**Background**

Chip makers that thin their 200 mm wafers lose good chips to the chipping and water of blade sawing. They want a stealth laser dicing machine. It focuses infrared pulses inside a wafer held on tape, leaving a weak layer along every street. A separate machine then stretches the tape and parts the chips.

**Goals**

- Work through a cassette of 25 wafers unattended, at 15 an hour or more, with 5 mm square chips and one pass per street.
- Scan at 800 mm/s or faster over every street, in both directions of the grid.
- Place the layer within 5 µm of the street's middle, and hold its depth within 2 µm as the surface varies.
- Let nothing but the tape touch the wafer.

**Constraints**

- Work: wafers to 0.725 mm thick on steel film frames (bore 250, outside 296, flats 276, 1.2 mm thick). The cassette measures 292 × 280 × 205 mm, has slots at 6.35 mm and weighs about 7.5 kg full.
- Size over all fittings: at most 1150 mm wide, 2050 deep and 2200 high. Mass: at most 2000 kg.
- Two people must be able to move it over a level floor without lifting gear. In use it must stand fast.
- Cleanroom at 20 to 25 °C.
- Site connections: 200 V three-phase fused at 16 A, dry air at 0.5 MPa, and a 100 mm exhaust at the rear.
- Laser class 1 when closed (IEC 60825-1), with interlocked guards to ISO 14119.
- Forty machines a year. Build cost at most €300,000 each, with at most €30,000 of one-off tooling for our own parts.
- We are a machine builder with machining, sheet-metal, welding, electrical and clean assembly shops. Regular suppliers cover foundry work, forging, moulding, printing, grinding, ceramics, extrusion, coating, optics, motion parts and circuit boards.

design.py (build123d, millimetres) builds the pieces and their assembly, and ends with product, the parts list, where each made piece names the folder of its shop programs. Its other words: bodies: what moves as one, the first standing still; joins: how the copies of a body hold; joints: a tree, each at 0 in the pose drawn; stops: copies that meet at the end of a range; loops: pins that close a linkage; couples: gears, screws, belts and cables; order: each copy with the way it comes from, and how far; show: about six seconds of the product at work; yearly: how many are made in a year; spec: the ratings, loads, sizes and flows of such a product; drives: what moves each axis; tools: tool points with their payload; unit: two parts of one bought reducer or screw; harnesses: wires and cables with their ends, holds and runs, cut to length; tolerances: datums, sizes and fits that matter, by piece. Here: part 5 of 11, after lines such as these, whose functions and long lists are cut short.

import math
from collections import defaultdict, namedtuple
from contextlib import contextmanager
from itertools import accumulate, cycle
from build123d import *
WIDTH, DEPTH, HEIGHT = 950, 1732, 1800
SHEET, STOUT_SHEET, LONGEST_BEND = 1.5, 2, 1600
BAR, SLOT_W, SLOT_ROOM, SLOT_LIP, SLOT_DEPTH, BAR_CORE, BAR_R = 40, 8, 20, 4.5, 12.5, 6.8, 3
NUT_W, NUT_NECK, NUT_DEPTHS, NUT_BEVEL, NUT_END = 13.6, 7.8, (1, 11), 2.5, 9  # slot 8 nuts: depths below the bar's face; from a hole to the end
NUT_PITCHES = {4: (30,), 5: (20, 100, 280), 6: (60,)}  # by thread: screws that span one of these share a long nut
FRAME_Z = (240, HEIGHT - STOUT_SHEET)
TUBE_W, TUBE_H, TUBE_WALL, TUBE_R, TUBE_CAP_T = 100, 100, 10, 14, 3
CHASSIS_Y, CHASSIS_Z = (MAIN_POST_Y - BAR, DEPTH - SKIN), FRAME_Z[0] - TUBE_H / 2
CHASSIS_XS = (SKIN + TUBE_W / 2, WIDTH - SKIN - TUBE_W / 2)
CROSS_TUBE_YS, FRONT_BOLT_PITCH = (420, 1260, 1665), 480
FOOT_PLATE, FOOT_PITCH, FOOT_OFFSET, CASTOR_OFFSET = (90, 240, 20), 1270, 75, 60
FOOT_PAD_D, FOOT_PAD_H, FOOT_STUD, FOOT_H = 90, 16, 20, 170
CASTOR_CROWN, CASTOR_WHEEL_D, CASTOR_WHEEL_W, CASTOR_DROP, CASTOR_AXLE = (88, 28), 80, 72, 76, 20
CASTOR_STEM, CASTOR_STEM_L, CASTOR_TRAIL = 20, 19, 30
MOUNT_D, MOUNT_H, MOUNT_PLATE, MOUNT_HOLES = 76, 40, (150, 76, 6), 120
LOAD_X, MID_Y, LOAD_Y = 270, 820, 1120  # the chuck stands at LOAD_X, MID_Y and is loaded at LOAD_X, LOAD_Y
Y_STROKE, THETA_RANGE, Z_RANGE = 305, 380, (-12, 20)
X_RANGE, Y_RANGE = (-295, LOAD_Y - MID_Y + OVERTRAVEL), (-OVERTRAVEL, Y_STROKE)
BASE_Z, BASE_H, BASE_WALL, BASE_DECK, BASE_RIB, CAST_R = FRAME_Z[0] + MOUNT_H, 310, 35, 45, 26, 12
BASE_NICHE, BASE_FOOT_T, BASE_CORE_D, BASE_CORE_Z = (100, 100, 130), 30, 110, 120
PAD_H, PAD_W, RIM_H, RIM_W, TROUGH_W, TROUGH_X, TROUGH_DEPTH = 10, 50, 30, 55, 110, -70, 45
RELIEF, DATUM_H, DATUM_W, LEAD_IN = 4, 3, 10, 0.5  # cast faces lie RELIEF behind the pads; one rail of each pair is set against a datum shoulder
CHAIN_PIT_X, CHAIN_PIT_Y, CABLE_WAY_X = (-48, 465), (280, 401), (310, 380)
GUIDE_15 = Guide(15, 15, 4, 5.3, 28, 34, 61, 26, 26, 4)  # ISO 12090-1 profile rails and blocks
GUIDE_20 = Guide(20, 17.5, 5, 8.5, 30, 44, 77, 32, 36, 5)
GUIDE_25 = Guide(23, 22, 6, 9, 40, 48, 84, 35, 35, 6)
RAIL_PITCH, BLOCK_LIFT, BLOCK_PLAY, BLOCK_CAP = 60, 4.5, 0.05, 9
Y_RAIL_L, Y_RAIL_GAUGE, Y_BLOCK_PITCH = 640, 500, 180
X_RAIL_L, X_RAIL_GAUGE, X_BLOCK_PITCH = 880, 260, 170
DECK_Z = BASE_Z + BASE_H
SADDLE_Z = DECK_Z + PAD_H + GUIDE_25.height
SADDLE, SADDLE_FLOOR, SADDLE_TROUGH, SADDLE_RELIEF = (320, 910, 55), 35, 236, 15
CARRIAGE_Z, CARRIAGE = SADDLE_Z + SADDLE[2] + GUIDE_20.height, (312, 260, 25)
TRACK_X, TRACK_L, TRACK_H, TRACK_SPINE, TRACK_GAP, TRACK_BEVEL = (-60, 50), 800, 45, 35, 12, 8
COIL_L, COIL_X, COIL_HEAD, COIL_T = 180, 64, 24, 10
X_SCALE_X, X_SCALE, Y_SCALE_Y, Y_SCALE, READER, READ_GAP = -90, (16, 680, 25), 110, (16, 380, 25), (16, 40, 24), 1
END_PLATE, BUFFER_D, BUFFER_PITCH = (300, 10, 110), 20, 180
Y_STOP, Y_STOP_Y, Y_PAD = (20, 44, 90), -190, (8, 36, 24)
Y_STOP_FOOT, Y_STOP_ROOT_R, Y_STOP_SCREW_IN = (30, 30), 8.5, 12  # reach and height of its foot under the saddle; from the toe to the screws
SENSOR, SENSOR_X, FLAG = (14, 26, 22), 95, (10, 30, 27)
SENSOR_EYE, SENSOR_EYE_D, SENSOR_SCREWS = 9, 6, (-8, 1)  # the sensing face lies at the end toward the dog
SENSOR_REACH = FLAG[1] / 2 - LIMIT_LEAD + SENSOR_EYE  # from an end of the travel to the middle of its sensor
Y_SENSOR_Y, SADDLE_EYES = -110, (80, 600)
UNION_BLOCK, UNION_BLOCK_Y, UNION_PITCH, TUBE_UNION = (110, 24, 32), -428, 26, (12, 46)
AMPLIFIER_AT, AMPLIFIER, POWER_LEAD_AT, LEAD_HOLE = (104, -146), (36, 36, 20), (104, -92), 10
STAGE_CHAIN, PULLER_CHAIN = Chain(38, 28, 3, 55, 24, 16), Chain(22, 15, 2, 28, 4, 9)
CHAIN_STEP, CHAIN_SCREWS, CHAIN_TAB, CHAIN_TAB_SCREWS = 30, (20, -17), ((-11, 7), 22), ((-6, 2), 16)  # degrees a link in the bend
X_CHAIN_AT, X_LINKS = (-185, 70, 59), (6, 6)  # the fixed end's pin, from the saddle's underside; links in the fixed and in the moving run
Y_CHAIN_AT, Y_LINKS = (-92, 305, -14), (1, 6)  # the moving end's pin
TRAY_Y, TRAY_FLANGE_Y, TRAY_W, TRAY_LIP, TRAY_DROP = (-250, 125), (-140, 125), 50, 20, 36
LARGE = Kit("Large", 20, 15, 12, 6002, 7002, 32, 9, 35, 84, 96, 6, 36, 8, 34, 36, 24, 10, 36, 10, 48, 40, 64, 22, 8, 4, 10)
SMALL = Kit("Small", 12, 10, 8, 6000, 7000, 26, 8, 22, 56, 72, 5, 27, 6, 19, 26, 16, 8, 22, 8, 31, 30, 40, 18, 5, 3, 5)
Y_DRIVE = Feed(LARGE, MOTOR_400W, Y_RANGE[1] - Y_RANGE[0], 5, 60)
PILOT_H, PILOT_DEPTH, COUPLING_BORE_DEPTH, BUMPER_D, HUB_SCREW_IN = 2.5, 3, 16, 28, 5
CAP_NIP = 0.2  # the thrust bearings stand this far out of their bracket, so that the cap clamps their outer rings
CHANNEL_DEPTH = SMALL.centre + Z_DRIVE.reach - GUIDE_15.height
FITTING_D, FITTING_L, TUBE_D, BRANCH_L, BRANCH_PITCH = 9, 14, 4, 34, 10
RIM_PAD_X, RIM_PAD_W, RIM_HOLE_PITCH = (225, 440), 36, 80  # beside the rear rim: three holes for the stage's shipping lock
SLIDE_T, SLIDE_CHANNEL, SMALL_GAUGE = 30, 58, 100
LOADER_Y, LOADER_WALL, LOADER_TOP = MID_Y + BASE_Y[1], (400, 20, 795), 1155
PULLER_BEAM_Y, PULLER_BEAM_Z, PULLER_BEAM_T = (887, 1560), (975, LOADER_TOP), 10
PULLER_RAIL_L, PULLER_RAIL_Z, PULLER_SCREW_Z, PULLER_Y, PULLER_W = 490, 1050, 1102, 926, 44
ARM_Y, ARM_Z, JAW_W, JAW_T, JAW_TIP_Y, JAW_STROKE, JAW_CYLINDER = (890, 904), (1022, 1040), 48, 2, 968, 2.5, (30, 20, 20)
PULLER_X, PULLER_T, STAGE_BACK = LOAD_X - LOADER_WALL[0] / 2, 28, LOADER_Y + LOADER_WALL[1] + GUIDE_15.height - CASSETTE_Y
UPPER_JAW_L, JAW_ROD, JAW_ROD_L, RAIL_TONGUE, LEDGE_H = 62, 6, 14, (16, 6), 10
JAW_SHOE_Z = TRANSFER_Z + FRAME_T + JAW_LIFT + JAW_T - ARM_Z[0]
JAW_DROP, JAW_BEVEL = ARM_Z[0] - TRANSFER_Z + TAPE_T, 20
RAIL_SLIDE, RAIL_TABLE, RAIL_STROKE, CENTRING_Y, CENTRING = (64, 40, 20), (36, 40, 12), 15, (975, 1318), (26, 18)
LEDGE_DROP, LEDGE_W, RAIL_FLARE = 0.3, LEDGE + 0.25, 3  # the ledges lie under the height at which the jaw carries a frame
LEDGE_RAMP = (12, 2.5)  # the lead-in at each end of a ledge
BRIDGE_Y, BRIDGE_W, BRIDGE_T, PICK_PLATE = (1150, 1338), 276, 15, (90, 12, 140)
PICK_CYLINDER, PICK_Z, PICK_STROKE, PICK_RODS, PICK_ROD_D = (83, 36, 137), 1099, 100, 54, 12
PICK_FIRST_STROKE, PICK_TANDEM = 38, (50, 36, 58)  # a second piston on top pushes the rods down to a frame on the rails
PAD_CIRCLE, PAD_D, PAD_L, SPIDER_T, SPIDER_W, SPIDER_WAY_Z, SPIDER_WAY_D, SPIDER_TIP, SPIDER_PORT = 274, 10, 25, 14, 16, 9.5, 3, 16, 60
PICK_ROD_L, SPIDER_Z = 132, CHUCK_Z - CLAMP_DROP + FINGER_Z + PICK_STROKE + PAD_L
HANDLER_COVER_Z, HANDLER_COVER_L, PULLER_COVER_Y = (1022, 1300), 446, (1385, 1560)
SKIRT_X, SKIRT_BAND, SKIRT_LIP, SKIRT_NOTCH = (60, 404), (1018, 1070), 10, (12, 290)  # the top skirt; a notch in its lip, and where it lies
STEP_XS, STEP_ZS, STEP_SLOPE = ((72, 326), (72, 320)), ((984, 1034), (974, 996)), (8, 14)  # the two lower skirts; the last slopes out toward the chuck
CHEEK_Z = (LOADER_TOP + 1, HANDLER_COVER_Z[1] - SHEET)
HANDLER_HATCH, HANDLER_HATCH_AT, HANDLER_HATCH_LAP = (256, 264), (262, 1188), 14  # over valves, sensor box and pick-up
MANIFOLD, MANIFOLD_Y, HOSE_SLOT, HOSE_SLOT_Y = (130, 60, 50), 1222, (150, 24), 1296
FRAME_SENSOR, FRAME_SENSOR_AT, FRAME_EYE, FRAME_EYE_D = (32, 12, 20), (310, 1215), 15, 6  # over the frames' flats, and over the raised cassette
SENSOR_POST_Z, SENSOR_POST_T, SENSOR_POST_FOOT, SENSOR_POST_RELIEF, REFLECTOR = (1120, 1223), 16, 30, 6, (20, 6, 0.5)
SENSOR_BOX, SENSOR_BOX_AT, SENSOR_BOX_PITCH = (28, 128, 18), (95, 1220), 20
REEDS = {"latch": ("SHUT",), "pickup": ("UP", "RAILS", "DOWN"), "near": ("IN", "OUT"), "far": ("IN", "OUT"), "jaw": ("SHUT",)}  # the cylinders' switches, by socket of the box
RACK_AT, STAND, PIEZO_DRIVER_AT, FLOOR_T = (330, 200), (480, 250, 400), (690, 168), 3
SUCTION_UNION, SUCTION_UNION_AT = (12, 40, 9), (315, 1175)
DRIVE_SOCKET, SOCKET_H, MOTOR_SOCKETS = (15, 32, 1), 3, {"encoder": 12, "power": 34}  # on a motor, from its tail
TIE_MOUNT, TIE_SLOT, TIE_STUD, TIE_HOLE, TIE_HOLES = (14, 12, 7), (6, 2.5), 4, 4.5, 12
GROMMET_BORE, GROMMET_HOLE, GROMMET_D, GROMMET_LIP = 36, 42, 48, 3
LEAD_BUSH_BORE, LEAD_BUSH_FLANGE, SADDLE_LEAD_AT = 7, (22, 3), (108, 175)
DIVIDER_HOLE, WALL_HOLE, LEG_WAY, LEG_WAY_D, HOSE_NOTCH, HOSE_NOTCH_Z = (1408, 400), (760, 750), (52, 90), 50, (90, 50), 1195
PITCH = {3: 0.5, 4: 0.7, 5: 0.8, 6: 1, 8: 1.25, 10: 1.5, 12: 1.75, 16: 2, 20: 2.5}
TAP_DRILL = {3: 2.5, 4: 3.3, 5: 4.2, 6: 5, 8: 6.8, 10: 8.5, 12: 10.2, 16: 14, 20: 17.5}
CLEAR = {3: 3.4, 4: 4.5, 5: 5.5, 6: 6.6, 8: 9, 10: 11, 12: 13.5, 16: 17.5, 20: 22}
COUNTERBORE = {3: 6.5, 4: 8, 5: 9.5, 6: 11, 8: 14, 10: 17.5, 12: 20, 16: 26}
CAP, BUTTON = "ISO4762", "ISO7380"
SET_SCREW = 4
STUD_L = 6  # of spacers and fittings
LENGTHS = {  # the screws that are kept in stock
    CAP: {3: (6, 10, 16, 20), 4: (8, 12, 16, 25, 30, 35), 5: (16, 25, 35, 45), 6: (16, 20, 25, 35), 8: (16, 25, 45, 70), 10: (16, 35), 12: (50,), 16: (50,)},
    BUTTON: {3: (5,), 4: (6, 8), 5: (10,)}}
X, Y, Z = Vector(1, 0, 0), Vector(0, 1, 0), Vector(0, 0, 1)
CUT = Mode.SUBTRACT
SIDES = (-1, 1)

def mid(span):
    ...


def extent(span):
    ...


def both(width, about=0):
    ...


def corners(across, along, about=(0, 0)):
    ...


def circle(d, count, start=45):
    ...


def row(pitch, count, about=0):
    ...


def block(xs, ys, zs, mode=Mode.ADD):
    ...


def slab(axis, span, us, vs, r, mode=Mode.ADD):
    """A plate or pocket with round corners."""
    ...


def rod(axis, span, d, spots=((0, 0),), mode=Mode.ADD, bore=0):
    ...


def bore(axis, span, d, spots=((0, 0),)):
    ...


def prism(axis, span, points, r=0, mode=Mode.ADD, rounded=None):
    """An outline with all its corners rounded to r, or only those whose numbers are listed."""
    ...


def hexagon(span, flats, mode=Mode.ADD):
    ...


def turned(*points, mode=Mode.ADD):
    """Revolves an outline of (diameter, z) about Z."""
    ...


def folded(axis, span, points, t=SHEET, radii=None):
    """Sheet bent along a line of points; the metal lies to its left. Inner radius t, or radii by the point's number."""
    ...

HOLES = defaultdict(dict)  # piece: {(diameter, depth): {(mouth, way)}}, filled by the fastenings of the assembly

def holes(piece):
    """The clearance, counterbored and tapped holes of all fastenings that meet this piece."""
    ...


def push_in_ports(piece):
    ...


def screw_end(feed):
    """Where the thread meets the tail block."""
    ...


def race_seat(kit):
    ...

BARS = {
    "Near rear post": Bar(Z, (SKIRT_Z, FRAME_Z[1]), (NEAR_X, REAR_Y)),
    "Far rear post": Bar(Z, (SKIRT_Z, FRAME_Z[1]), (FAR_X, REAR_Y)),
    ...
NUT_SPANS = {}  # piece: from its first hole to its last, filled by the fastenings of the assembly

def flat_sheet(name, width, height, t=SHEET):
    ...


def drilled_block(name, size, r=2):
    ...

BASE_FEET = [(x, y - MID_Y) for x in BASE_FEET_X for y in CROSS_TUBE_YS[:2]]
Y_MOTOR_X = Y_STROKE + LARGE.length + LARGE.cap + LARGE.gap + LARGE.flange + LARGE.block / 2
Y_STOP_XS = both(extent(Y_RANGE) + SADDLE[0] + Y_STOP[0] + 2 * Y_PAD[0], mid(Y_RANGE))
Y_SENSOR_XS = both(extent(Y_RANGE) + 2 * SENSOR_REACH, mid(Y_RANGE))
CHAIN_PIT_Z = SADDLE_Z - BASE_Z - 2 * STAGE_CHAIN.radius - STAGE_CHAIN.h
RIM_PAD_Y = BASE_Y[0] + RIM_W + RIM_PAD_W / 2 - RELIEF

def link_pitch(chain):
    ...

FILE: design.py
def make_puller_slide():
    rise = PULLER_SCREW_Z - PULLER_RAIL_Z
    with BuildPart() as p:
        slab(Z, (0, PULLER_T), both(PULLER_W), (-PULLER_W / 2, rise + SMALL.block_w / 2), 2)
        block(both(PULLER_W), (rise - SLIDE_CHANNEL / 2, 2 * rise), (0, CHANNEL_DEPTH), CUT)
        holes("Puller slide")
    return p.part


def make_puller_arm():
    root, tip, height, boss = PULLER_X + GUIDE_15.height + 1 - LOAD_X, JAW_W / 2, extent(ARM_Z), PULLER_RAIL_Z + 10 - ARM_Z[0]
    outline = [(root, 0), (-tip, 0), (-tip, -JAW_DROP), (tip, -JAW_DROP), (tip, height), (root + PULLER_T - 2, height), (root + PULLER_T - 2, boss), (root, boss)]
    with BuildPart() as p:
        prism(Y, (-extent(ARM_Y), 0), outline, 5.5, rounded=(1, 5))
        holes("Puller arm")
    return p.part


def make_lower_jaw():
    """Its origin is on the face that the frame lies on; the tip is bevelled to slide under the frame."""
    reach = JAW_TIP_Y - ARM_Y[1]
    with BuildPart() as p:
        slab(Z, (-JAW_T, 0), both(JAW_W), (-extent(ARM_Y), reach), 2)
        prism(X, both(JAW_W), [(reach, -JAW_T / 2), (reach, 0), (reach - JAW_T / 2 / math.tan(math.radians(JAW_BEVEL)), 0)], mode=CUT)
        holes("Lower jaw")
    return p.part


def make_upper_jaw():
    return flat_sheet("Upper jaw", JAW_W, UPPER_JAW_L, JAW_T)


def make_jaw_cylinder_case():
    with BuildPart() as p:
        slab(Z, (0, JAW_CYLINDER[2]), both(JAW_CYLINDER[0]), both(JAW_CYLINDER[1]), 1)
        slab(Z, (0, JAW_ROD_L), both(JAW_ROD + 0.1), both(JAW_ROD + 0.1), 1, CUT)
        push_in_ports("Jaw cylinder case")
        holes("Jaw cylinder case")
    return p.part


def make_jaw_cylinder_rod():
    with BuildPart() as p:
        slab(Z, (JAW_SHOE_Z, JAW_ROD_L), both(JAW_ROD), both(JAW_ROD), 1)
        slab(Z, (JAW_SHOE_Z, JAW_SHOE_Z + 3), both(JAW_CYLINDER[0]), (-JAW_ROD, JAW_CYLINDER[1]), 2)
        holes("Jaw cylinder rod")
    return p.part


def make_rail_cylinder_case():
    with BuildPart() as p:
        slab(Z, (-RAIL_SLIDE[2], 0), both(RAIL_SLIDE[0]), both(RAIL_SLIDE[1]), 1)
        block(both(RAIL_TABLE[0] + RAIL_STROKE), both(RAIL_TONGUE[0] + 0.1), (-RAIL_TONGUE[1], 0), CUT)
        push_in_ports("Rail cylinder case")
        holes("Rail cylinder case")
    return p.part


def make_rail_cylinder_table():
    with BuildPart() as p:
        slab(Z, (0.5, RAIL_TABLE[2]), both(RAIL_TABLE[0]), both(RAIL_TABLE[1] - 2), 1)
        block(both(RAIL_TABLE[0]), both(RAIL_TONGUE[0]), (-RAIL_TONGUE[1], 1))
        holes("Rail cylinder table")
    return p.part


def make_centring_rail():
    (width, height), ledge, top = CENTRING, (0, LEDGE_W), LEDGE_H - LEDGE_DROP
    with BuildPart() as p:
        block((0, width), both(extent(CENTRING_Y)), (0, height))
        block(ledge, both(extent(CENTRING_Y)), (top, height), CUT)
        chamfer(p.edges().filter_by(Axis.Z).group_by(Axis.X)[1], RAIL_FLARE)
        for side, end in zip(SIDES, both(extent(CENTRING_Y))):
            prism(X, ledge, [(end, top), (end - side * LEDGE_RAMP[0], top), (end, top - LEDGE_RAMP[1])], mode=CUT)
        holes("Centring rail")
    return p.part


def make_loader_bridge():
    with BuildPart() as p:
        slab(Z, (0, BRIDGE_T), both(BRIDGE_W), both(extent(BRIDGE_Y)), 2)
        slab(Z, (0, BRIDGE_T), both(HOSE_SLOT[0]), both(HOSE_SLOT[1], HOSE_SLOT_Y - mid(BRIDGE_Y)), 9, CUT)
        holes("Loader bridge")
    return p.part


def make_frame_sensor():
    """Its beam leaves by the window in its underside."""
    with BuildPart() as p:
        add(drilled_block("Frame sensor", FRAME_SENSOR, 1))
        bore(Y, (-FRAME_SENSOR[1] / 2, 0.5 - FRAME_SENSOR[1] / 2), FRAME_EYE_D, [(0, FRAME_EYE)])
    return p.part


def make_sensor_post():
    """Its foot lies on the loader wall; above the foot it stands clear of the partition."""
    height = extent(SENSOR_POST_Z)
    with BuildPart() as p:
        slab(Z, (0, SENSOR_POST_T), both(FRAME_SENSOR[0]), (0, height), 2)
        block(both(FRAME_SENSOR[0]), (SENSOR_POST_FOOT, height), (0, SENSOR_POST_RELIEF), CUT)
        holes("Sensor post")
    return p.part


def make_reflector():
    return drilled_block("Reflector", REFLECTOR, 1)


def make_sensor_box():
    width, length, height = SENSOR_BOX
    with BuildPart() as p:
        slab(Z, (0, height), both(width), both(length), 4)
        rod(Z, (height, height + SOCKET_H), 10, [(0, v) for v in row(SENSOR_BOX_PITCH, len(REEDS))])  # IEC 61076-2-104 sockets M8
        holes("Sensor box")
    return p.part


def make_pickup_plate():
    return flat_sheet("Pickup plate", PICK_PLATE[0], PICK_PLATE[2], PICK_PLATE[1])


def make_pickup_cylinder_case():
    width, depth, height = PICK_CYLINDER
    with BuildPart() as p:
        slab(Z, (0, height), both(width), both(depth), 3)
        slab(Z, (height, height + PICK_TANDEM[2]), both(PICK_TANDEM[0]), both(PICK_TANDEM[1]), 3)
        bore(Z, (0, PICK_ROD_L), PICK_ROD_D + 0.1, [(x, 0) for x in row(PICK_RODS / 2, 3)])
        push_in_ports("Pickup cylinder case")
        holes("Pickup cylinder case")
    return p.part


def make_pickup_cylinder_rods():
    shoe = SPIDER_Z + SPIDER_T - PICK_Z
    with BuildPart() as p:
        slab(Z, (shoe, shoe + 10), both(PICK_CYLINDER[0] - 2), both(PICK_CYLINDER[1] - 6), 3)
        rod(Z, (shoe, PICK_ROD_L), PICK_ROD_D, [(x, 0) for x in row(PICK_RODS / 2, 3)])
        holes("Pickup cylinder rods")
    return p.part


def make_pickup_spider():
    """Two crossing bores lead the vacuum to the four cups; their ends are plugged."""
    reach = PAD_CIRCLE / 2 + SPIDER_TIP
    with BuildPart() as p:
        with BuildSketch() as star:
            for angle in (0, 90):
                RectangleRounded(2 * reach, SPIDER_W, 2, rotation=angle)
            fillet(star.vertices().sort_by_distance((0, 0, 0))[:4], 2.5 * SPIDER_W)
        extrude(amount=SPIDER_T)
        for axis in (X, Y):
            bore(axis, (-PAD_CIRCLE / 2 - SPIDER_WAY_D, reach), SPIDER_WAY_D, [(0, SPIDER_WAY_Z)])
        holes("Pickup spider")
    return p.part


def make_port_plug():
    with BuildPart() as p:
        hexagon((0, 3), FITTING_D - 1)
        rod(Z, (-STUD_L, 0), 5)
    return p.part


def make_suction_cup():
    with BuildPart() as p:
        turned((0, -STUD_L), (5, -STUD_L), (5, 0), (PAD_D, 0), (PAD_D, PAD_L / 2), (5, PAD_L / 2), (5, PAD_L - 4), (PAD_D, PAD_L), (PAD_D - 2, PAD_L), (0, PAD_L - 2))
        bore(Z, (-STUD_L, PAD_L), 2)
    return p.part


def make_suction_union():
    d, length, rise = SUCTION_UNION
    with BuildPart() as p:
        block(both(d + 1), both(d + 1), (0, rise + d / 2 + 1))
        rod(Y, (-length / 2, 0), d, [(0, rise)])
        rod(Y, (0, length / 2), d - 2, [(0, rise)])
        rod(Z, (-STUD_L, 0), TIE_STUD)
        bore(Y, both(length), SPIDER_WAY_D, [(0, rise)])
    return p.part


def make_handler_cover():
    """Its origin is the inside lower corner at the head's side."""
    height, hatch_at = extent(HANDLER_COVER_Z), (HANDLER_HATCH_AT[0] - LOAD_X - LOADER_WALL[0] / 2, HANDLER_HATCH_AT[1] - PULLER_BEAM_Y[0])
    with BuildPart() as p:
        folded(X, (-LOADER_WALL[0] - PULLER_BEAM_T, SHEET), [(HANDLER_COVER_L, height), (-SHEET, height), (-SHEET, 0)])
        slab(Z, (height - SHEET, height), *[both(side - 2 * HANDLER_HATCH_LAP, at) for side, at in zip(HANDLER_HATCH, hatch_at)], 8, CUT)
        holes("Handler cover")
    return p.part


def make_handler_cover_side():
    with BuildPart() as p:
        slab(Z, (0, SHEET), both(HANDLER_COVER_L), both(extent(HANDLER_COVER_Z) - SHEET), 2)
        slab(Z, (0, SHEET), both(2 * HOSE_NOTCH[0], HANDLER_COVER_L / 2), both(HOSE_NOTCH[1], HOSE_NOTCH_Z - mid(HANDLER_COVER_Z)), 12, CUT)  # for the hoses
        holes("Handler cover side")
    return p.part


def make_handler_cover_cheek():
    """It stands over the puller's beam, and steps up over the bridge."""
    (front, rear), (low, high) = both(HANDLER_COVER_L), both(extent(CHEEK_Z))
    step_u = rear - (BRIDGE_Y[0] - 1 - PULLER_BEAM_Y[0])
    with BuildPart() as p:
        prism(Z, (0, SHEET), [(rear, low), (rear, high), (front, high), (front, low + BRIDGE_T), (step_u, low + BRIDGE_T), (step_u, low)], 2)
    return p.part


def make_handler_hatch():
    return flat_sheet("Handler hatch", *HANDLER_HATCH)


def make_handler_skirt():
    with BuildPart() as p:
        folded(X, both(extent(SKIRT_X)), [(-extent(SKIRT_BAND), 0), (0, 0), (0, SKIRT_LIP)])
        block(both(SKIRT_NOTCH[0], SKIRT_NOTCH[1] - mid(SKIRT_X)), (-3 * SHEET, 0), (0, SKIRT_LIP), CUT)
    return p.part


def make_middle_skirt():
    return flat_sheet("Middle skirt", extent(STEP_XS[0]), extent(STEP_ZS[0]))


def make_lower_skirt():
    height, (out, down) = extent(STEP_ZS[1]), STEP_SLOPE
    with BuildPart() as p:
        folded(X, both(extent(STEP_XS[1])), [(-height - down, out), (-height, 0), (0, 0)])
    return p.part


def make_puller_cover():
    side, bevel = 50, 18
    with BuildPart() as p:
        folded(Y, both(extent(PULLER_COVER_Y)), [(side, -extent(PULLER_BEAM_Z)), (side, SHEET - bevel), (side - bevel, SHEET), (-PULLER_BEAM_T, SHEET)])
        holes("Puller cover")
    return p.part


# ======== The assembly, in the order in which it is built: places, bodies, fastenings

PLACES, BODIES, JOINS, THREADS = {}, defaultdict(list), [], defaultdict(list)
STEPS = [[]]  # the order; a sub-assembly that is being built has its own list on top
MECHANISMS = {}  # drive or door: the copies and the place that its joint needs
BAR_COPIES, BAR_NUTS, BAR_STEPS = {}, defaultdict(list), {}  # by bar: its copy; its slot nuts; the list of steps that puts it, and its own step
TIE_MOUNTS, WIRED_AFTER = {}, {}  # by name: the mount; the copy after which a section is wired


def piece_of(copy):
    return copy.rpartition("-")[0]


def copies_of(piece):
    return [copy for copy in PLACES if piece_of(copy) == piece]


def aim(origin, z=Z, y=None):
    """A place whose own z and y point as given; y points up if z lies level."""
    y = (Y if abs(z.Z) > 0.99 else Z) if y is None else y
    return Plane(origin=origin, x_dir=y.cross(z), z_dir=z).location


def spot(place, point):
    return (place * Pos(*point)).position


def way_of(place, way):
    return spot(place, way) - place.position


def plain(vector, digits=4):
    return tuple(round(v, digits) + 0.0 for v in vector)


def on(z, spots):
    return [(u, v, z) for u, v in spots]


def new(piece, place, body="frame"):
    copy = f"{piece}-{len(copies_of(piece)) + 1}"
    PLACES[copy] = place
    BODIES[body].append(copy)
    return copy


def body_of(copy):
    return next(body for body, members in BODIES.items() if copy in members)


def step(copies, way=Z, travel=60, **more):
    entry = {"put": list(copies)}
    if STEPS[-1]:
        entry |= more or {"from": plain(way, 6), "travel": travel}
    STEPS[-1].append(entry)


def fit(piece, place, body="frame", way=Z, travel=60, join=None):
    """Puts one copy, which comes from `way` in its own coordinates."""
    copy = new(piece, place, body)
    step([copy], way_of(place, way), travel)
    if join:
        JOINS.append([copy, *join])
    return copy


@contextmanager
def aside(name, way=Z, travel=60, **more):
    STEPS.append([])
    yield
    steps = STEPS.pop()
    STEPS[-1].append({"group": name, "steps": steps})
    step([f"@{name}"], way, travel, **more)


def drill(copy, mouth, way, d, depth):
    back = PLACES[copy].inverse()
    mouth, way = plain(spot(back, mouth), 8), plain(way_of(back, way), 10)
    HOLES[piece_of(copy)].setdefault((d, round(depth, 2)), set()).add((mouth, way))
    return Vector(mouth), Vector(way)


def thread(male, d, start, end, pitch=None):
    """A thread on a piece's own z axis."""
    return {"male": male, "d": d, "pitch": pitch or PITCH[d], "from": (0, 0, start), "to": (0, 0, end)}


def list_thread(copy, entry):
    if entry not in THREADS[piece_of(copy)]:
        THREADS[piece_of(copy)].append(entry)


def tap(copy, mouth, way, size, bite, through=None):
    depth = through or math.ceil(bite + 1.5 * PITCH[size])
    drill(copy, mouth, way, TAP_DRILL[size], math.ceil(depth + 2 * PITCH[size]))
    mouth, way = drill(copy, mouth, way, size, depth)
    list_thread(copy, {"male": False, "d": size, "pitch": PITCH[size], "from": plain(mouth), "to": plain(mouth + way * depth)})


def screw_name(head, size, length):
    return f"{'Cap' if head == CAP else 'Button'} screw M{size}x{length}"


def screws(copy, into, size, points, grip, way=-Z, sink=0, head=CAP, bite=None, also=(), frame=None, over=0, beside=None, shifted=None, through=None):
    """Screws that enter `copy` at points of its own (or of `frame`), pass `grip` and bite in `into`; heads lie `sink` deep.
    They start `over` their holes, or come there from `beside`, while the copies in `shifted` are pushed off their places.
    A wall that is `through` thick is tapped right through. `into` is one copy, or a nut for each point."""
    frame = PLACES[copy] if frame is None else frame
    way, shank = way_of(frame, way), grip - sink
    length = min(LENGTHS[head][size], key=lambda n: abs(n - shank - (bite or 1.6 * size)))
    put = []
    for point, tapped in zip(points, cycle([into] if isinstance(into, str) else into)):
        mouth = spot(frame, point)
        for passed in (copy, *also):
            drill(passed, mouth, way, CLEAR[size], grip)
        if sink:
            drill(copy, mouth, way, COUNTERBORE[size], sink)
        tap(tapped, mouth + way * grip, way, size, length - shank, through)
        put.append(new(screw_name(head, size, length), aim(mouth + way * sink, -way), body_of(copy)))
    travel = length + sink + over + 2
    step(put, -way, travel, **({} if beside is None else {"path": [plain(-way * travel), plain(beside)]}))
    if shifted:
        STEPS[-1][-1]["aside"] = {other: plain(shift) for other, shift in shifted.items()}
    return put


def sheet_screws(copy, into, points, grip=SHEET, size=3, **more):
    return screws(copy, into, size, points, grip, head=BUTTON, bite=size + 0.5, **more)


def slot_nuts(bar, mouths, out, size):
    """A nut under each of these points of a bar's face. All nuts are slid in from the bar's end before it is built in; a spring ball keeps each in place."""
    axis, reach, nuts = BARS[bar].axis, mouths[-1] - mouths[0], []
    for group in [mouths] if round(reach.length) in NUT_PITCHES[size] and reach.cross(axis).length < 0.01 else [[mouth] for mouth in mouths]:
        span = round((group[-1] - group[0]).length)
        piece = f"Long slot nut {len(group)}xM{size} over {span}" if span else f"Slot nut M{size}"
        NUT_SPANS[piece] = span
        nuts += [new(piece, Plane(origin=(group[0] + group[-1]) / 2, x_dir=axis, z_dir=out).location)] * len(group)
        BAR_NUTS[bar].append(nuts[-1])
    return nuts


def slot_screws(copy, bar, points, grip, size=5, head=BUTTON, way=-Z, sink=0, frame=None, **more):
    """Screws into slot nuts; each is the longest that stays off the slot's floor."""
    frame = PLACES[copy] if frame is None else frame
    inward = way_of(frame, way)
    nuts = slot_nuts(bar, [spot(frame, point) + inward * grip for point in points], -inward, size)
    length, reach = max(n for n in LENGTHS[head][size] if n + sink - grip <= SLOT_DEPTH - 0.5), grip + NUT_DEPTHS[0]
    return screws(copy, nuts, size, points, reach, way, sink, head, length + sink - reach, frame=frame, through=extent(NUT_DEPTHS), **more)


def stud(piece, place, into, size, through=None, over=0):
    """A piece that is screwed in by its own stud, which points to its -z."""
    copy = fit(piece, place, body_of(into), travel=STUD_L + over + 2)
    list_thread(copy, thread(True, size, 0, -STUD_L))
    tap(into, place.position, way_of(place, -Z), size, STUD_L, through)
    return copy

def grub(piece, length, into, mouth, way, depth):
    """A set screw in a hole that is tapped from `mouth` through to the shaft, `depth` further on; both in the copy's own coordinates."""
    mouth, way = spot(PLACES[into], mouth), way_of(PLACES[into], way)
    start, along = drill(into, mouth, way, SET_SCREW, depth + SET_SCREW / 2)
    list_thread(into, thread(False, SET_SCREW, 0, 0) | {"from": plain(start), "to": plain(start + along * depth)})
    fit(piece, aim(mouth + way * (depth - length), -way), body_of(into), travel=depth + 2)


def lifting_points(copy, size, points):
    """Tapped holes for ISO 3266 eye bolts."""
    for point in points:
        tap(copy, spot(PLACES[copy], point), -Z, size, 1.5 * size)


def by_ears(piece, place, into, size, screw=4, rows=1, ear=12, t=3, over=0, through=None, bite=None, **more):
    copy = fit(piece, place, body_of(into), **more)
    screws(copy, into, screw, [(u, v, t) for u in both(size[0] + ear) for v in row(size[1] - 4 * ear, rows)], t, head=BUTTON if screw == 5 else CAP,
           bite=bite or screw + 1, over=over, through=through)
    return copy


def tie_mounts(copy, up, along, **feet):
    for name, foot in feet.items():
        TIE_MOUNTS[name] = stud("Tie mount", aim(foot, up, along), copy, TIE_STUD)


def tie_base(name, copy, foot, up, along):
    TIE_MOUNTS[name] = fit("Tie base", aim(foot, up, along), body_of(copy), travel=15, join=(copy, "glue"))


def grommet(sheet, centre, out, piece="Grommet"):
    drill(sheet, centre, -out, GROMMET_HOLE, FLOOR_T)
    fit(piece, aim(centre, out), travel=10, join=(sheet, "snap"))


def wire_here(section):
    WIRED_AFTER[section] = next(reversed(PLACES))


WORLD = Location()


def build_chassis():
    middle, plate_z = mid(CHASSIS_Y), CHASSIS_Z - TUBE_H / 2 - FOOT_PLATE[2]
    sides = [fit("Chassis side tube", Pos(x, middle, CHASSIS_Z) * Rot(0, 0, turn), travel=200) for x, turn in zip(CHASSIS_XS, (0, 180))]
    crosses = [fit("Chassis cross tube", Pos(WIDTH / 2, y, CHASSIS_Z) * Rot(0, 0, 90), travel=200) for y in CROSS_TUBE_YS]
    JOINS.extend([cross, side, "weld"] for cross in crosses for side in sides)
    for side, end in ((side, end) for side in sides for end in SIDES):
        fit("Tube cap", PLACES[side] * aim((0, end * (extent(CHASSIS_Y) / 2 - TUBE_CAP_T), 0), Y * end), join=(side, "weld"))
    plates = [fit("Foot plate", Pos(x, middle, plate_z) * Rot(0, 0, turn) * Pos(0, FOOT_PITCH / 2 - FOOT_OFFSET), way=-Z, join=(side, "weld"))
              for x, side in zip(CHASSIS_XS, sides) for turn in (0, 180)]
    for k, plate in enumerate(plates):
        castor, floor = PLACES[plate] * Pos(0, -CASTOR_OFFSET), PLACES[plate] * Pos(0, FOOT_OFFSET, -plate_z)
        fork = new("Castor fork", castor)
        step([fork, new("Castor wheel", castor * Pos(0, -CASTOR_TRAIL, -CASTOR_DROP))], -Z)
        list_thread(fork, thread(True, CASTOR_STEM, 0, CASTOR_STEM_L))
        tap(plate, castor.position, Z, CASTOR_STEM, CASTOR_STEM_L, FOOT_PLATE[2])
        with aside(f"foot {k + 1}", -Z):
            leg = new("Foot stud", floor)
            step([leg, new("Foot pad", floor)])
            fit("Foot nut", floor * aim((0, 0, plate_z), -Z), way=-Z, travel=80)
        list_thread(leg, thread(True, FOOT_STUD, FOOT_PAD_H + 12, FOOT_H))
        tap(plate, spot(floor, Z * plate_z), Z, FOOT_STUD, FOOT_PLATE[2], FOOT_PLATE[2])  # the stud levels in the plate, and the nut locks it
    for x, y in BASE_FEET:
        mount = fit("Isolator", Pos(LOAD_X + x, MID_Y + y, FRAME_Z[0]))
        screws(mount, crosses[y > 0], 10, [(u, 0, MOUNT_PLATE[2]) for u in both(MOUNT_HOLES)], MOUNT_PLATE[2], bite=10)


def fit_guide(rail, block, guide, length, place, on_copy, block_ys, body):
    """A rail with its blocks on it, screwed down at every hole."""
    copy, blocks = new(rail, place, body_of(on_copy)), [new(block, place * Pos(0, y), body) for y in block_ys]
    step([copy, *blocks], way_of(place, Z))
    ys, reach = row(RAIL_PITCH, int(length - 20) // RAIL_PITCH + 1), guide.block_l / 2 + guide.screw
    hidden = {y: {other: way_of(place, Y) * (y - at + math.copysign(reach, at - y))} for y in ys for other, at in zip(blocks, block_ys) if abs(y - at) < reach}
    screws(copy, on_copy, guide.screw, [(0, y, guide.h) for y in ys if y not in hidden], guide.h, sink=guide.sink)
    for y, shifted in hidden.items():
        screws(copy, on_copy, guide.screw, [(0, y, guide.h)], guide.h, sink=guide.sink, shifted=shifted)
    return blocks


def screw_to_blocks(copy, blocks, guide, grip):
    for block_copy in blocks:
        screws(copy, block_copy, guide.block_screw, on(guide.height + grip, sorted(set(corners(guide.across, guide.along)))), grip,
               sink=grip + guide.block_screw + 1 - max(n for n in LENGTHS[CAP][guide.block_screw] if n <= grip), bite=guide.block_screw + 1, frame=PLACES[block_copy])


def fit_bearing(size, place, shaft, housing, way, travel=60, floats=False):
    inner, outer = new(f"{size} inner ring", place, body_of(shaft)), new(f"{size} outer ring", place, body_of(housing))
    step([inner, outer], way_of(place, way), travel)
    JOINS.append([inner, shaft, "press"])
    if not floats:
        JOINS.append([outer, housing, "press"])
    return inner, outer


def fit_feed(name, feed, motor, place, on_copy, moving, run, motor_turn=0):
    """A ball screw drive, built aside and screwed on; its nut stands `run` from the motor's end of the stroke. Gives the nut block."""
    kit, size, fixed, turning = feed.kit, feed.kit.size, body_of(on_copy), f"{name.lower()} screw"
    nut_z, end, rings = kit.length + kit.cap + kit.gap + run, screw_end(feed), []
    with aside(f"{name.lower()} drive", way_of(place, Y), 100):
        screw, nut = new(f"{name} screw", place, turning), new(f"{name} nut", place * Pos(0, 0, nut_z), moving)
        step([screw, nut])
        carrier = fit(f"{size} nut block", place * Pos(0, 0, nut_z + kit.flange), moving, travel=end + kit.tail - nut_z)
        riding = [nut, carrier] + screws(nut, carrier, kit.small + 1, [(u, 0, 0) for u in both(kit.nut_holes)], kit.flange, Z, sink=kit.small + 1, bite=kit.flange)
        if kit is SMALL:
            rings = [fit("Buffer ring", place * Pos(0, 0, z), fixed, way, kit.length) for z, way in ((kit.length + kit.cap, -Z), (end - kit.gap, Z))]
        cap = fit(f"{size} bearing cap", place * Pos(0, 0, kit.length), fixed, -Z, kit.length)
        bracket = new(f"{size} motor bracket", place, fixed)
        fit_bearing(f"{size} thrust", place * Pos(0, 0, race_seat(kit)), screw, bracket, -Z, kit.length)  # a matched pair, which the lock nut draws together and so preloads
        fit(f"{size} lock nut", place * Pos(0, 0, race_seat(kit) - kit.lock_l), turning, -Z)
        step([bracket], way_of(place, -Z), kit.length)
        screws(cap, bracket, kit.small, on(kit.cap, corners(kit.cap_holes, kit.cap_holes)), kit.cap + CAP_NIP,
               shifted=dict.fromkeys(riding, way_of(place, Z) * kit.block) if run < 2 * kit.gap else None)
        link = fit(f"{size} coupling", place * Pos(0, 0, feed.motor.shaft_l + 1.5), turning, -Z)
        case, shaft = new(f"{motor} case", place * Rot(0, 0, motor_turn), fixed), new(f"{motor} shaft", place, turning)
        step([case, shaft], way_of(place, -Z))
        for z, d in zip(both(kit.coupling_l - 2 * HUB_SCREW_IN), (feed.motor.shaft, kit.end)):
            fit(f"{size} set screw", PLACES[link] * aim((0, d / 2 + kit.grub, z), Y), turning, travel=kit.coupling)
            list_thread(link, thread(False, SET_SCREW, 0, 0) | {"from": (0, kit.coupling / 2, z), "to": (0, d / 2, z)})
        screws(case, bracket, feed.motor.screw, on(-feed.motor.flange, circle(feed.motor.circle, 4 if kit is LARGE else 2)), feed.motor.flange, Z)
        tail = fit(f"{size} tail block", place * Pos(0, 0, end), fixed)
        fit_bearing(size, place * Pos(0, 0, end + kit.tail - kit.race_w - 2), screw, tail, Z, floats=True)
        JOINS.extend([ring_copy, seat, "glue"] for ring_copy, seat in zip(rings, (cap, tail)))
    feet = both(kit.width - COUNTERBORE[kit.screw] - 4)
    for copy, zs in ((bracket, (20, kit.length - 20)), (tail, (kit.tail / 2,))):
        screws(copy, on_copy, kit.screw, [(u, kit.centre, z) for u in feet for z in zs], 2 * kit.centre, -Y, sink=kit.screw + (4 if kit is LARGE else 2))
    MECHANISMS[name.lower()] = {"place": place, "screw": [screw, nut], "motor": [case, shaft], "ends": list(zip((nut, carrier), rings)), "lead": feed.lead, "on": fixed}
    return carrier


def screw_to_nut(copy, carrier, feed, grip):
    kit = feed.kit
    points = [(u, feed.reach + grip, z) for u, z in corners(kit.block_w - 4 * kit.small, kit.block / 2, (0, kit.block / 2))][::1 if kit is LARGE else 3]  # two across the corners of a small block
    screws(copy, carrier, kit.small + 1, points, grip, -Y, sink=kit.small + 1.5, frame=PLACES[carrier])


def fit_sensor(place, on_copy):
    sensor = fit("Limit sensor", place, body_of(on_copy))
    screws(sensor, on_copy, 3, [(0, v, SENSOR[2]) for v in SENSOR_SCREWS], SENSOR[2], sink=7)


def fit_chain(name, chain, links, fixed, bodies, way, travel=60):
    """A cable chain whose fixed end has its first pin at `fixed`. Gives the fixed and the moving half."""
    moving = fixed * across_bend(chain, links)
    halves = [new(f"{name} chain {half} half", place, body) for half, place, body in zip(("fixed", "moving"), (fixed, moving), bodies)]
    step(halves, way, travel)
    return halves


def across_bend(chain, links):
    """From the end of a chain whose run has links[0] to the other end."""
    return Pos(0, (links[0] - links[1]) * link_pitch(chain), 2 * chain.radius) * Rot(0, 180, 0)


def chain_screws(half, copy, grip=0, size=4, **more):
    """Two screws out through a chain's end bracket, or through `grip` of the other copy into the bracket's inserts."""
    spots, floor = [(x, CHAIN_SCREWS[1]) for x in both(CHAIN_SCREWS[0])], -STAGE_CHAIN.h / 2
    if grip:
        screws(copy, half, size, on(floor - grip, spots), grip, Z, bite=STAGE_CHAIN.wall, frame=PLACES[half], **more)
    else:
        sheet_screws(half, copy, on(floor + STAGE_CHAIN.wall, spots), STAGE_CHAIN.wall, size, **more)


def build_stage():
    base = fit("Base", Pos(LOAD_X, MID_Y, BASE_Z))
    for (x, y), mount in zip(BASE_FEET, copies_of("Isolator")):
        screws(base, mount, 16, [(x, y, BASE_FOOT_T)], BASE_FOOT_T, bite=20)
    for x in row(RIM_HOLE_PITCH, 3, mid(RIM_PAD_X)):
        tap(base, spot(PLACES[base], (x, RIM_PAD_Y, BASE_H + RIM_H)), -Z, 10, 15)
    deck, blocks = Pos(LOAD_X + Y_STROKE / 2, MID_Y, DECK_Z), []
    for y in both(Y_RAIL_GAUGE):
        blocks += fit_guide("Y rail", "Y block", GUIDE_25, Y_RAIL_L, deck * aim((0, y, PAD_H), Z, X), base, both(Y_BLOCK_PITCH, -Y_STROKE / 2), "saddle")
    carrier = fit_feed("Y", Y_DRIVE, "Y motor", aim((LOAD_X + Y_MOTOR_X, MID_Y, SADDLE_Z - Y_DRIVE.reach), -X), base, "saddle", Y_STROKE)
    scale_copy = fit("Y scale", deck * aim((0, Y_SCALE_Y, 0), Z, X))
    screws(scale_copy, base, 4, [(0, y, Y_SCALE[2]) for y in both(Y_SCALE[1] - 16)], Y_SCALE[2], sink=6)
    for x, inward in zip(Y_SENSOR_XS, (X, -X)):
        fit_sensor(PLACES[base] * aim((x, Y_SENSOR_Y, BASE_H), Z, inward), base)
    moving = Pos(LOAD_X, MID_Y, SADDLE_Z) * aim(Y_CHAIN_AT, -Z, X)
    y_chain = fit_chain("Y", STAGE_CHAIN, Y_LINKS, moving * across_bend(STAGE_CHAIN, Y_LINKS[::-1]), ("frame", "saddle"), Z, 150)
    chain_screws(y_chain[0], base, over=3 * STAGE_CHAIN.radius, shifted={y_chain[1]: Y * (STAGE_CHAIN.w + 8)})
    lane_y, pit_z, way_x = MID_Y + CHAIN_PIT_Y[1] - 16, BASE_Z + CHAIN_PIT_Z - RELIEF, LOAD_X + mid(CABLE_WAY_X)
    tie_mounts(base, Z, X, pit_turn=(LOAD_X + 30, lane_y, pit_z), pit_lane=(way_x - 75, lane_y, pit_z))
    tie_mounts(base, Z, Y, pit_exit=(way_x, LOADER_Y - 25, pit_z))
    for x, turn in zip(Y_STOP_XS[::-1], (0, 180)):
        stop = fit("Y stop", PLACES[base] * Pos(x, Y_STOP_Y, BASE_H) * Rot(0, 0, turn))
        screws(stop, base, 8, [(Y_STOP_SCREW_IN - Y_STOP_FOOT[0] - Y_STOP[0] / 2, y, Y_STOP_FOOT[1]) for y in both(Y_STOP[1] / 2)], Y_STOP_FOOT[1])
        fit("Y buffer", PLACES[stop] * aim((-Y_STOP[0] / 2, 0, Y_STOP[2] - Y_PAD[2] / 2), -X), travel=20, join=(stop, "glue"))

    saddle = fit("Saddle", Pos(LOAD_X, MID_Y, SADDLE_Z), "saddle")
    screw_to_blocks(saddle, blocks, GUIDE_25, SADDLE_FLOOR)
    screw_to_nut(saddle, carrier, Y_DRIVE, SADDLE_FLOOR)
    chain_screws(y_chain[1], saddle, SADDLE_FLOOR, sink=8)
    lifting_points(saddle, 10, on(SADDLE_FLOOR, corners(*SADDLE_EYES)))
    floor = PLACES[saddle] * Pos(0, 0, SADDLE_FLOOR)
    drill(saddle, spot(floor, SADDLE_LEAD_AT), -Z, LEAD_HOLE + 4, SADDLE_FLOOR)
    dog = fit("Limit dog", PLACES[saddle] * aim((0, Y_SENSOR_Y, -FLAG[2]), Z, X), "saddle", -Y, SADDLE[0])
    screws(saddle, dog, 4, [(x, Y_SENSOR_Y, SADDLE_FLOOR) for x in both(FLAG[1] - 12)], SADDLE_FLOOR, sink=6)
    reader = fit("Scale reader", PLACES[saddle] * aim((0, Y_SCALE_Y, -READER[2]), Z, X), "saddle", Y, SADDLE[0])
    screws(saddle, reader, 4, [(x, Y_SCALE_Y, SADDLE_FLOOR) for x in both(READER[1] - 14)], SADDLE_FLOOR, sink=6)
    blocks = []
    for x in both(X_RAIL_GAUGE):
        blocks += fit_guide("X rail", "X block", GUIDE_20, X_RAIL_L, PLACES[saddle] * Pos(x, 0, SADDLE[2]), saddle, both(X_BLOCK_PITCH), "carriage")
    track, coil = new("X motor track", floor, "saddle"), new("X motor coil", floor, "carriage")
    step([track, coil])
    screws(track, saddle, 6, [(TRACK_X[0] + TRACK_SPINE / 2, y, TRACK_H) for y in row(240, 4)], TRACK_H, sink=19)
    scale_copy = fit("X scale", floor * Pos(X_SCALE_X, 0), "saddle")
    screws(scale_copy, saddle, 4, [(0, y, X_SCALE[2]) for y in both(X_SCALE[1] - 16)], X_SCALE[2], sink=6)
    for y, inward in zip(both(extent(X_RANGE) + 2 * SENSOR_REACH, mid(X_RANGE)), (Y, -Y)):
        fit_sensor(floor * aim((SENSOR_X, y, 0), Z, inward), saddle)
    holder = fit("Union block", floor * Pos(0, UNION_BLOCK_Y), "saddle")
    screws(holder, saddle, 5, [(x, 0, UNION_BLOCK[2]) for x in both(UNION_BLOCK[0] - 18)], UNION_BLOCK[2], sink=5)
    for x in row(UNION_PITCH, 3):  # for the air cooling of the X motor, an option that this machine is built without
        stud("Tube union", PLACES[holder] * Pos(x, 0, UNION_BLOCK[2]), holder, 5)
    for side, buffer in zip(SIDES, ("X buffer", "Front X buffer")):
        plate = fit("Saddle end plate", PLACES[saddle] * aim((0, side * SADDLE[1] / 2, 0), Y * side), "saddle")
        screws(plate, saddle, 6, [(x, SADDLE[2] / 2, END_PLATE[1]) for x in both(END_PLATE[0] - 16)], END_PLATE[1], sink=6)
        for x in both(BUFFER_PITCH):
            stud(buffer, PLACES[plate] * aim((x, CARRIAGE_Z + CARRIAGE[2] / 2 - SADDLE_Z, 0), -Z), plate, 6)

    reader = fit("Scale reader", Pos(LOAD_X + X_SCALE_X, MID_Y, CARRIAGE_Z - READER[2]), "carriage")
    dog = fit("Limit dog", Pos(LOAD_X + SENSOR_X, MID_Y, CARRIAGE_Z - FLAG[2]), "carriage")
    carriage, t = fit("Carriage", Pos(LOAD_X, MID_Y, CARRIAGE_Z), "carriage"), CARRIAGE[2]
    screw_to_blocks(carriage, blocks, GUIDE_20, t)
    screws(carriage, coil, 5, [(COIL_X, y, t) for y in row(44, 4)], t, sink=8)
    screws(carriage, reader, 4, [(X_SCALE_X, y, t) for y in both(READER[1] - 14)], t, sink=6)
    screws(carriage, dog, 4, [(SENSOR_X, y, t) for y in both(FLAG[1] - 12)], t, sink=6)
    tray_copy = fit("Chain tray", PLACES[saddle] * Pos(-SADDLE[0] / 2, 0, X_CHAIN_AT[2] - STAGE_CHAIN.h / 2), "saddle")
    screws(tray_copy, saddle, 5, [(-STOUT_SHEET, y, 12 - TRAY_DROP) for y in both(extent(TRAY_FLANGE_Y) - 40, mid(TRAY_FLANGE_Y))], STOUT_SHEET, X, head=BUTTON)
    tie_mounts(saddle, -X, Y, saddle=(LOAD_X - SADDLE[0] / 2, MID_Y + 210, SADDLE_Z + 32))
    x_chain = fit_chain("X", STAGE_CHAIN, X_LINKS, PLACES[saddle] * aim(X_CHAIN_AT, Z, -Y), ("saddle", "carriage"), Z)
    chain_screws(x_chain[0], tray_copy)
    bracket = fit("Chain bracket", PLACES[carriage] * Pos(-CARRIAGE[0] / 2, 0), "carriage")
    sheet_screws(bracket, carriage, [(-STOUT_SHEET, y, t / 2) for y in both(14, X_BLOCK_PITCH / 2)], STOUT_SHEET, 4, way=X)
    chain_screws(x_chain[1], bracket, STOUT_SHEET, 3, head=BUTTON)


def fit_work(body, tape, centre, rise, way, travel):
    """A wafer taped in its frame; the wafer lies `rise` over the frame."""
    place = Pos(centre) * Rot(0, 0, 180)
    with aside(body, way, travel):
        film = fit(tape, place, body)
        fit("Film frame", place, body, join=(film, "glue"))
        fit("Wafer", place * Pos(0, 0, rise), body, join=(film, "glue"))


def fit_table_bearing(place, column, way):
    inner, outer = new("Table inner ring", place, "table"), new("Table outer ring", place, "carriage")
    step([inner, outer], way, 100)
    JOINS.append([outer, column, "glue"])  # retaining compound
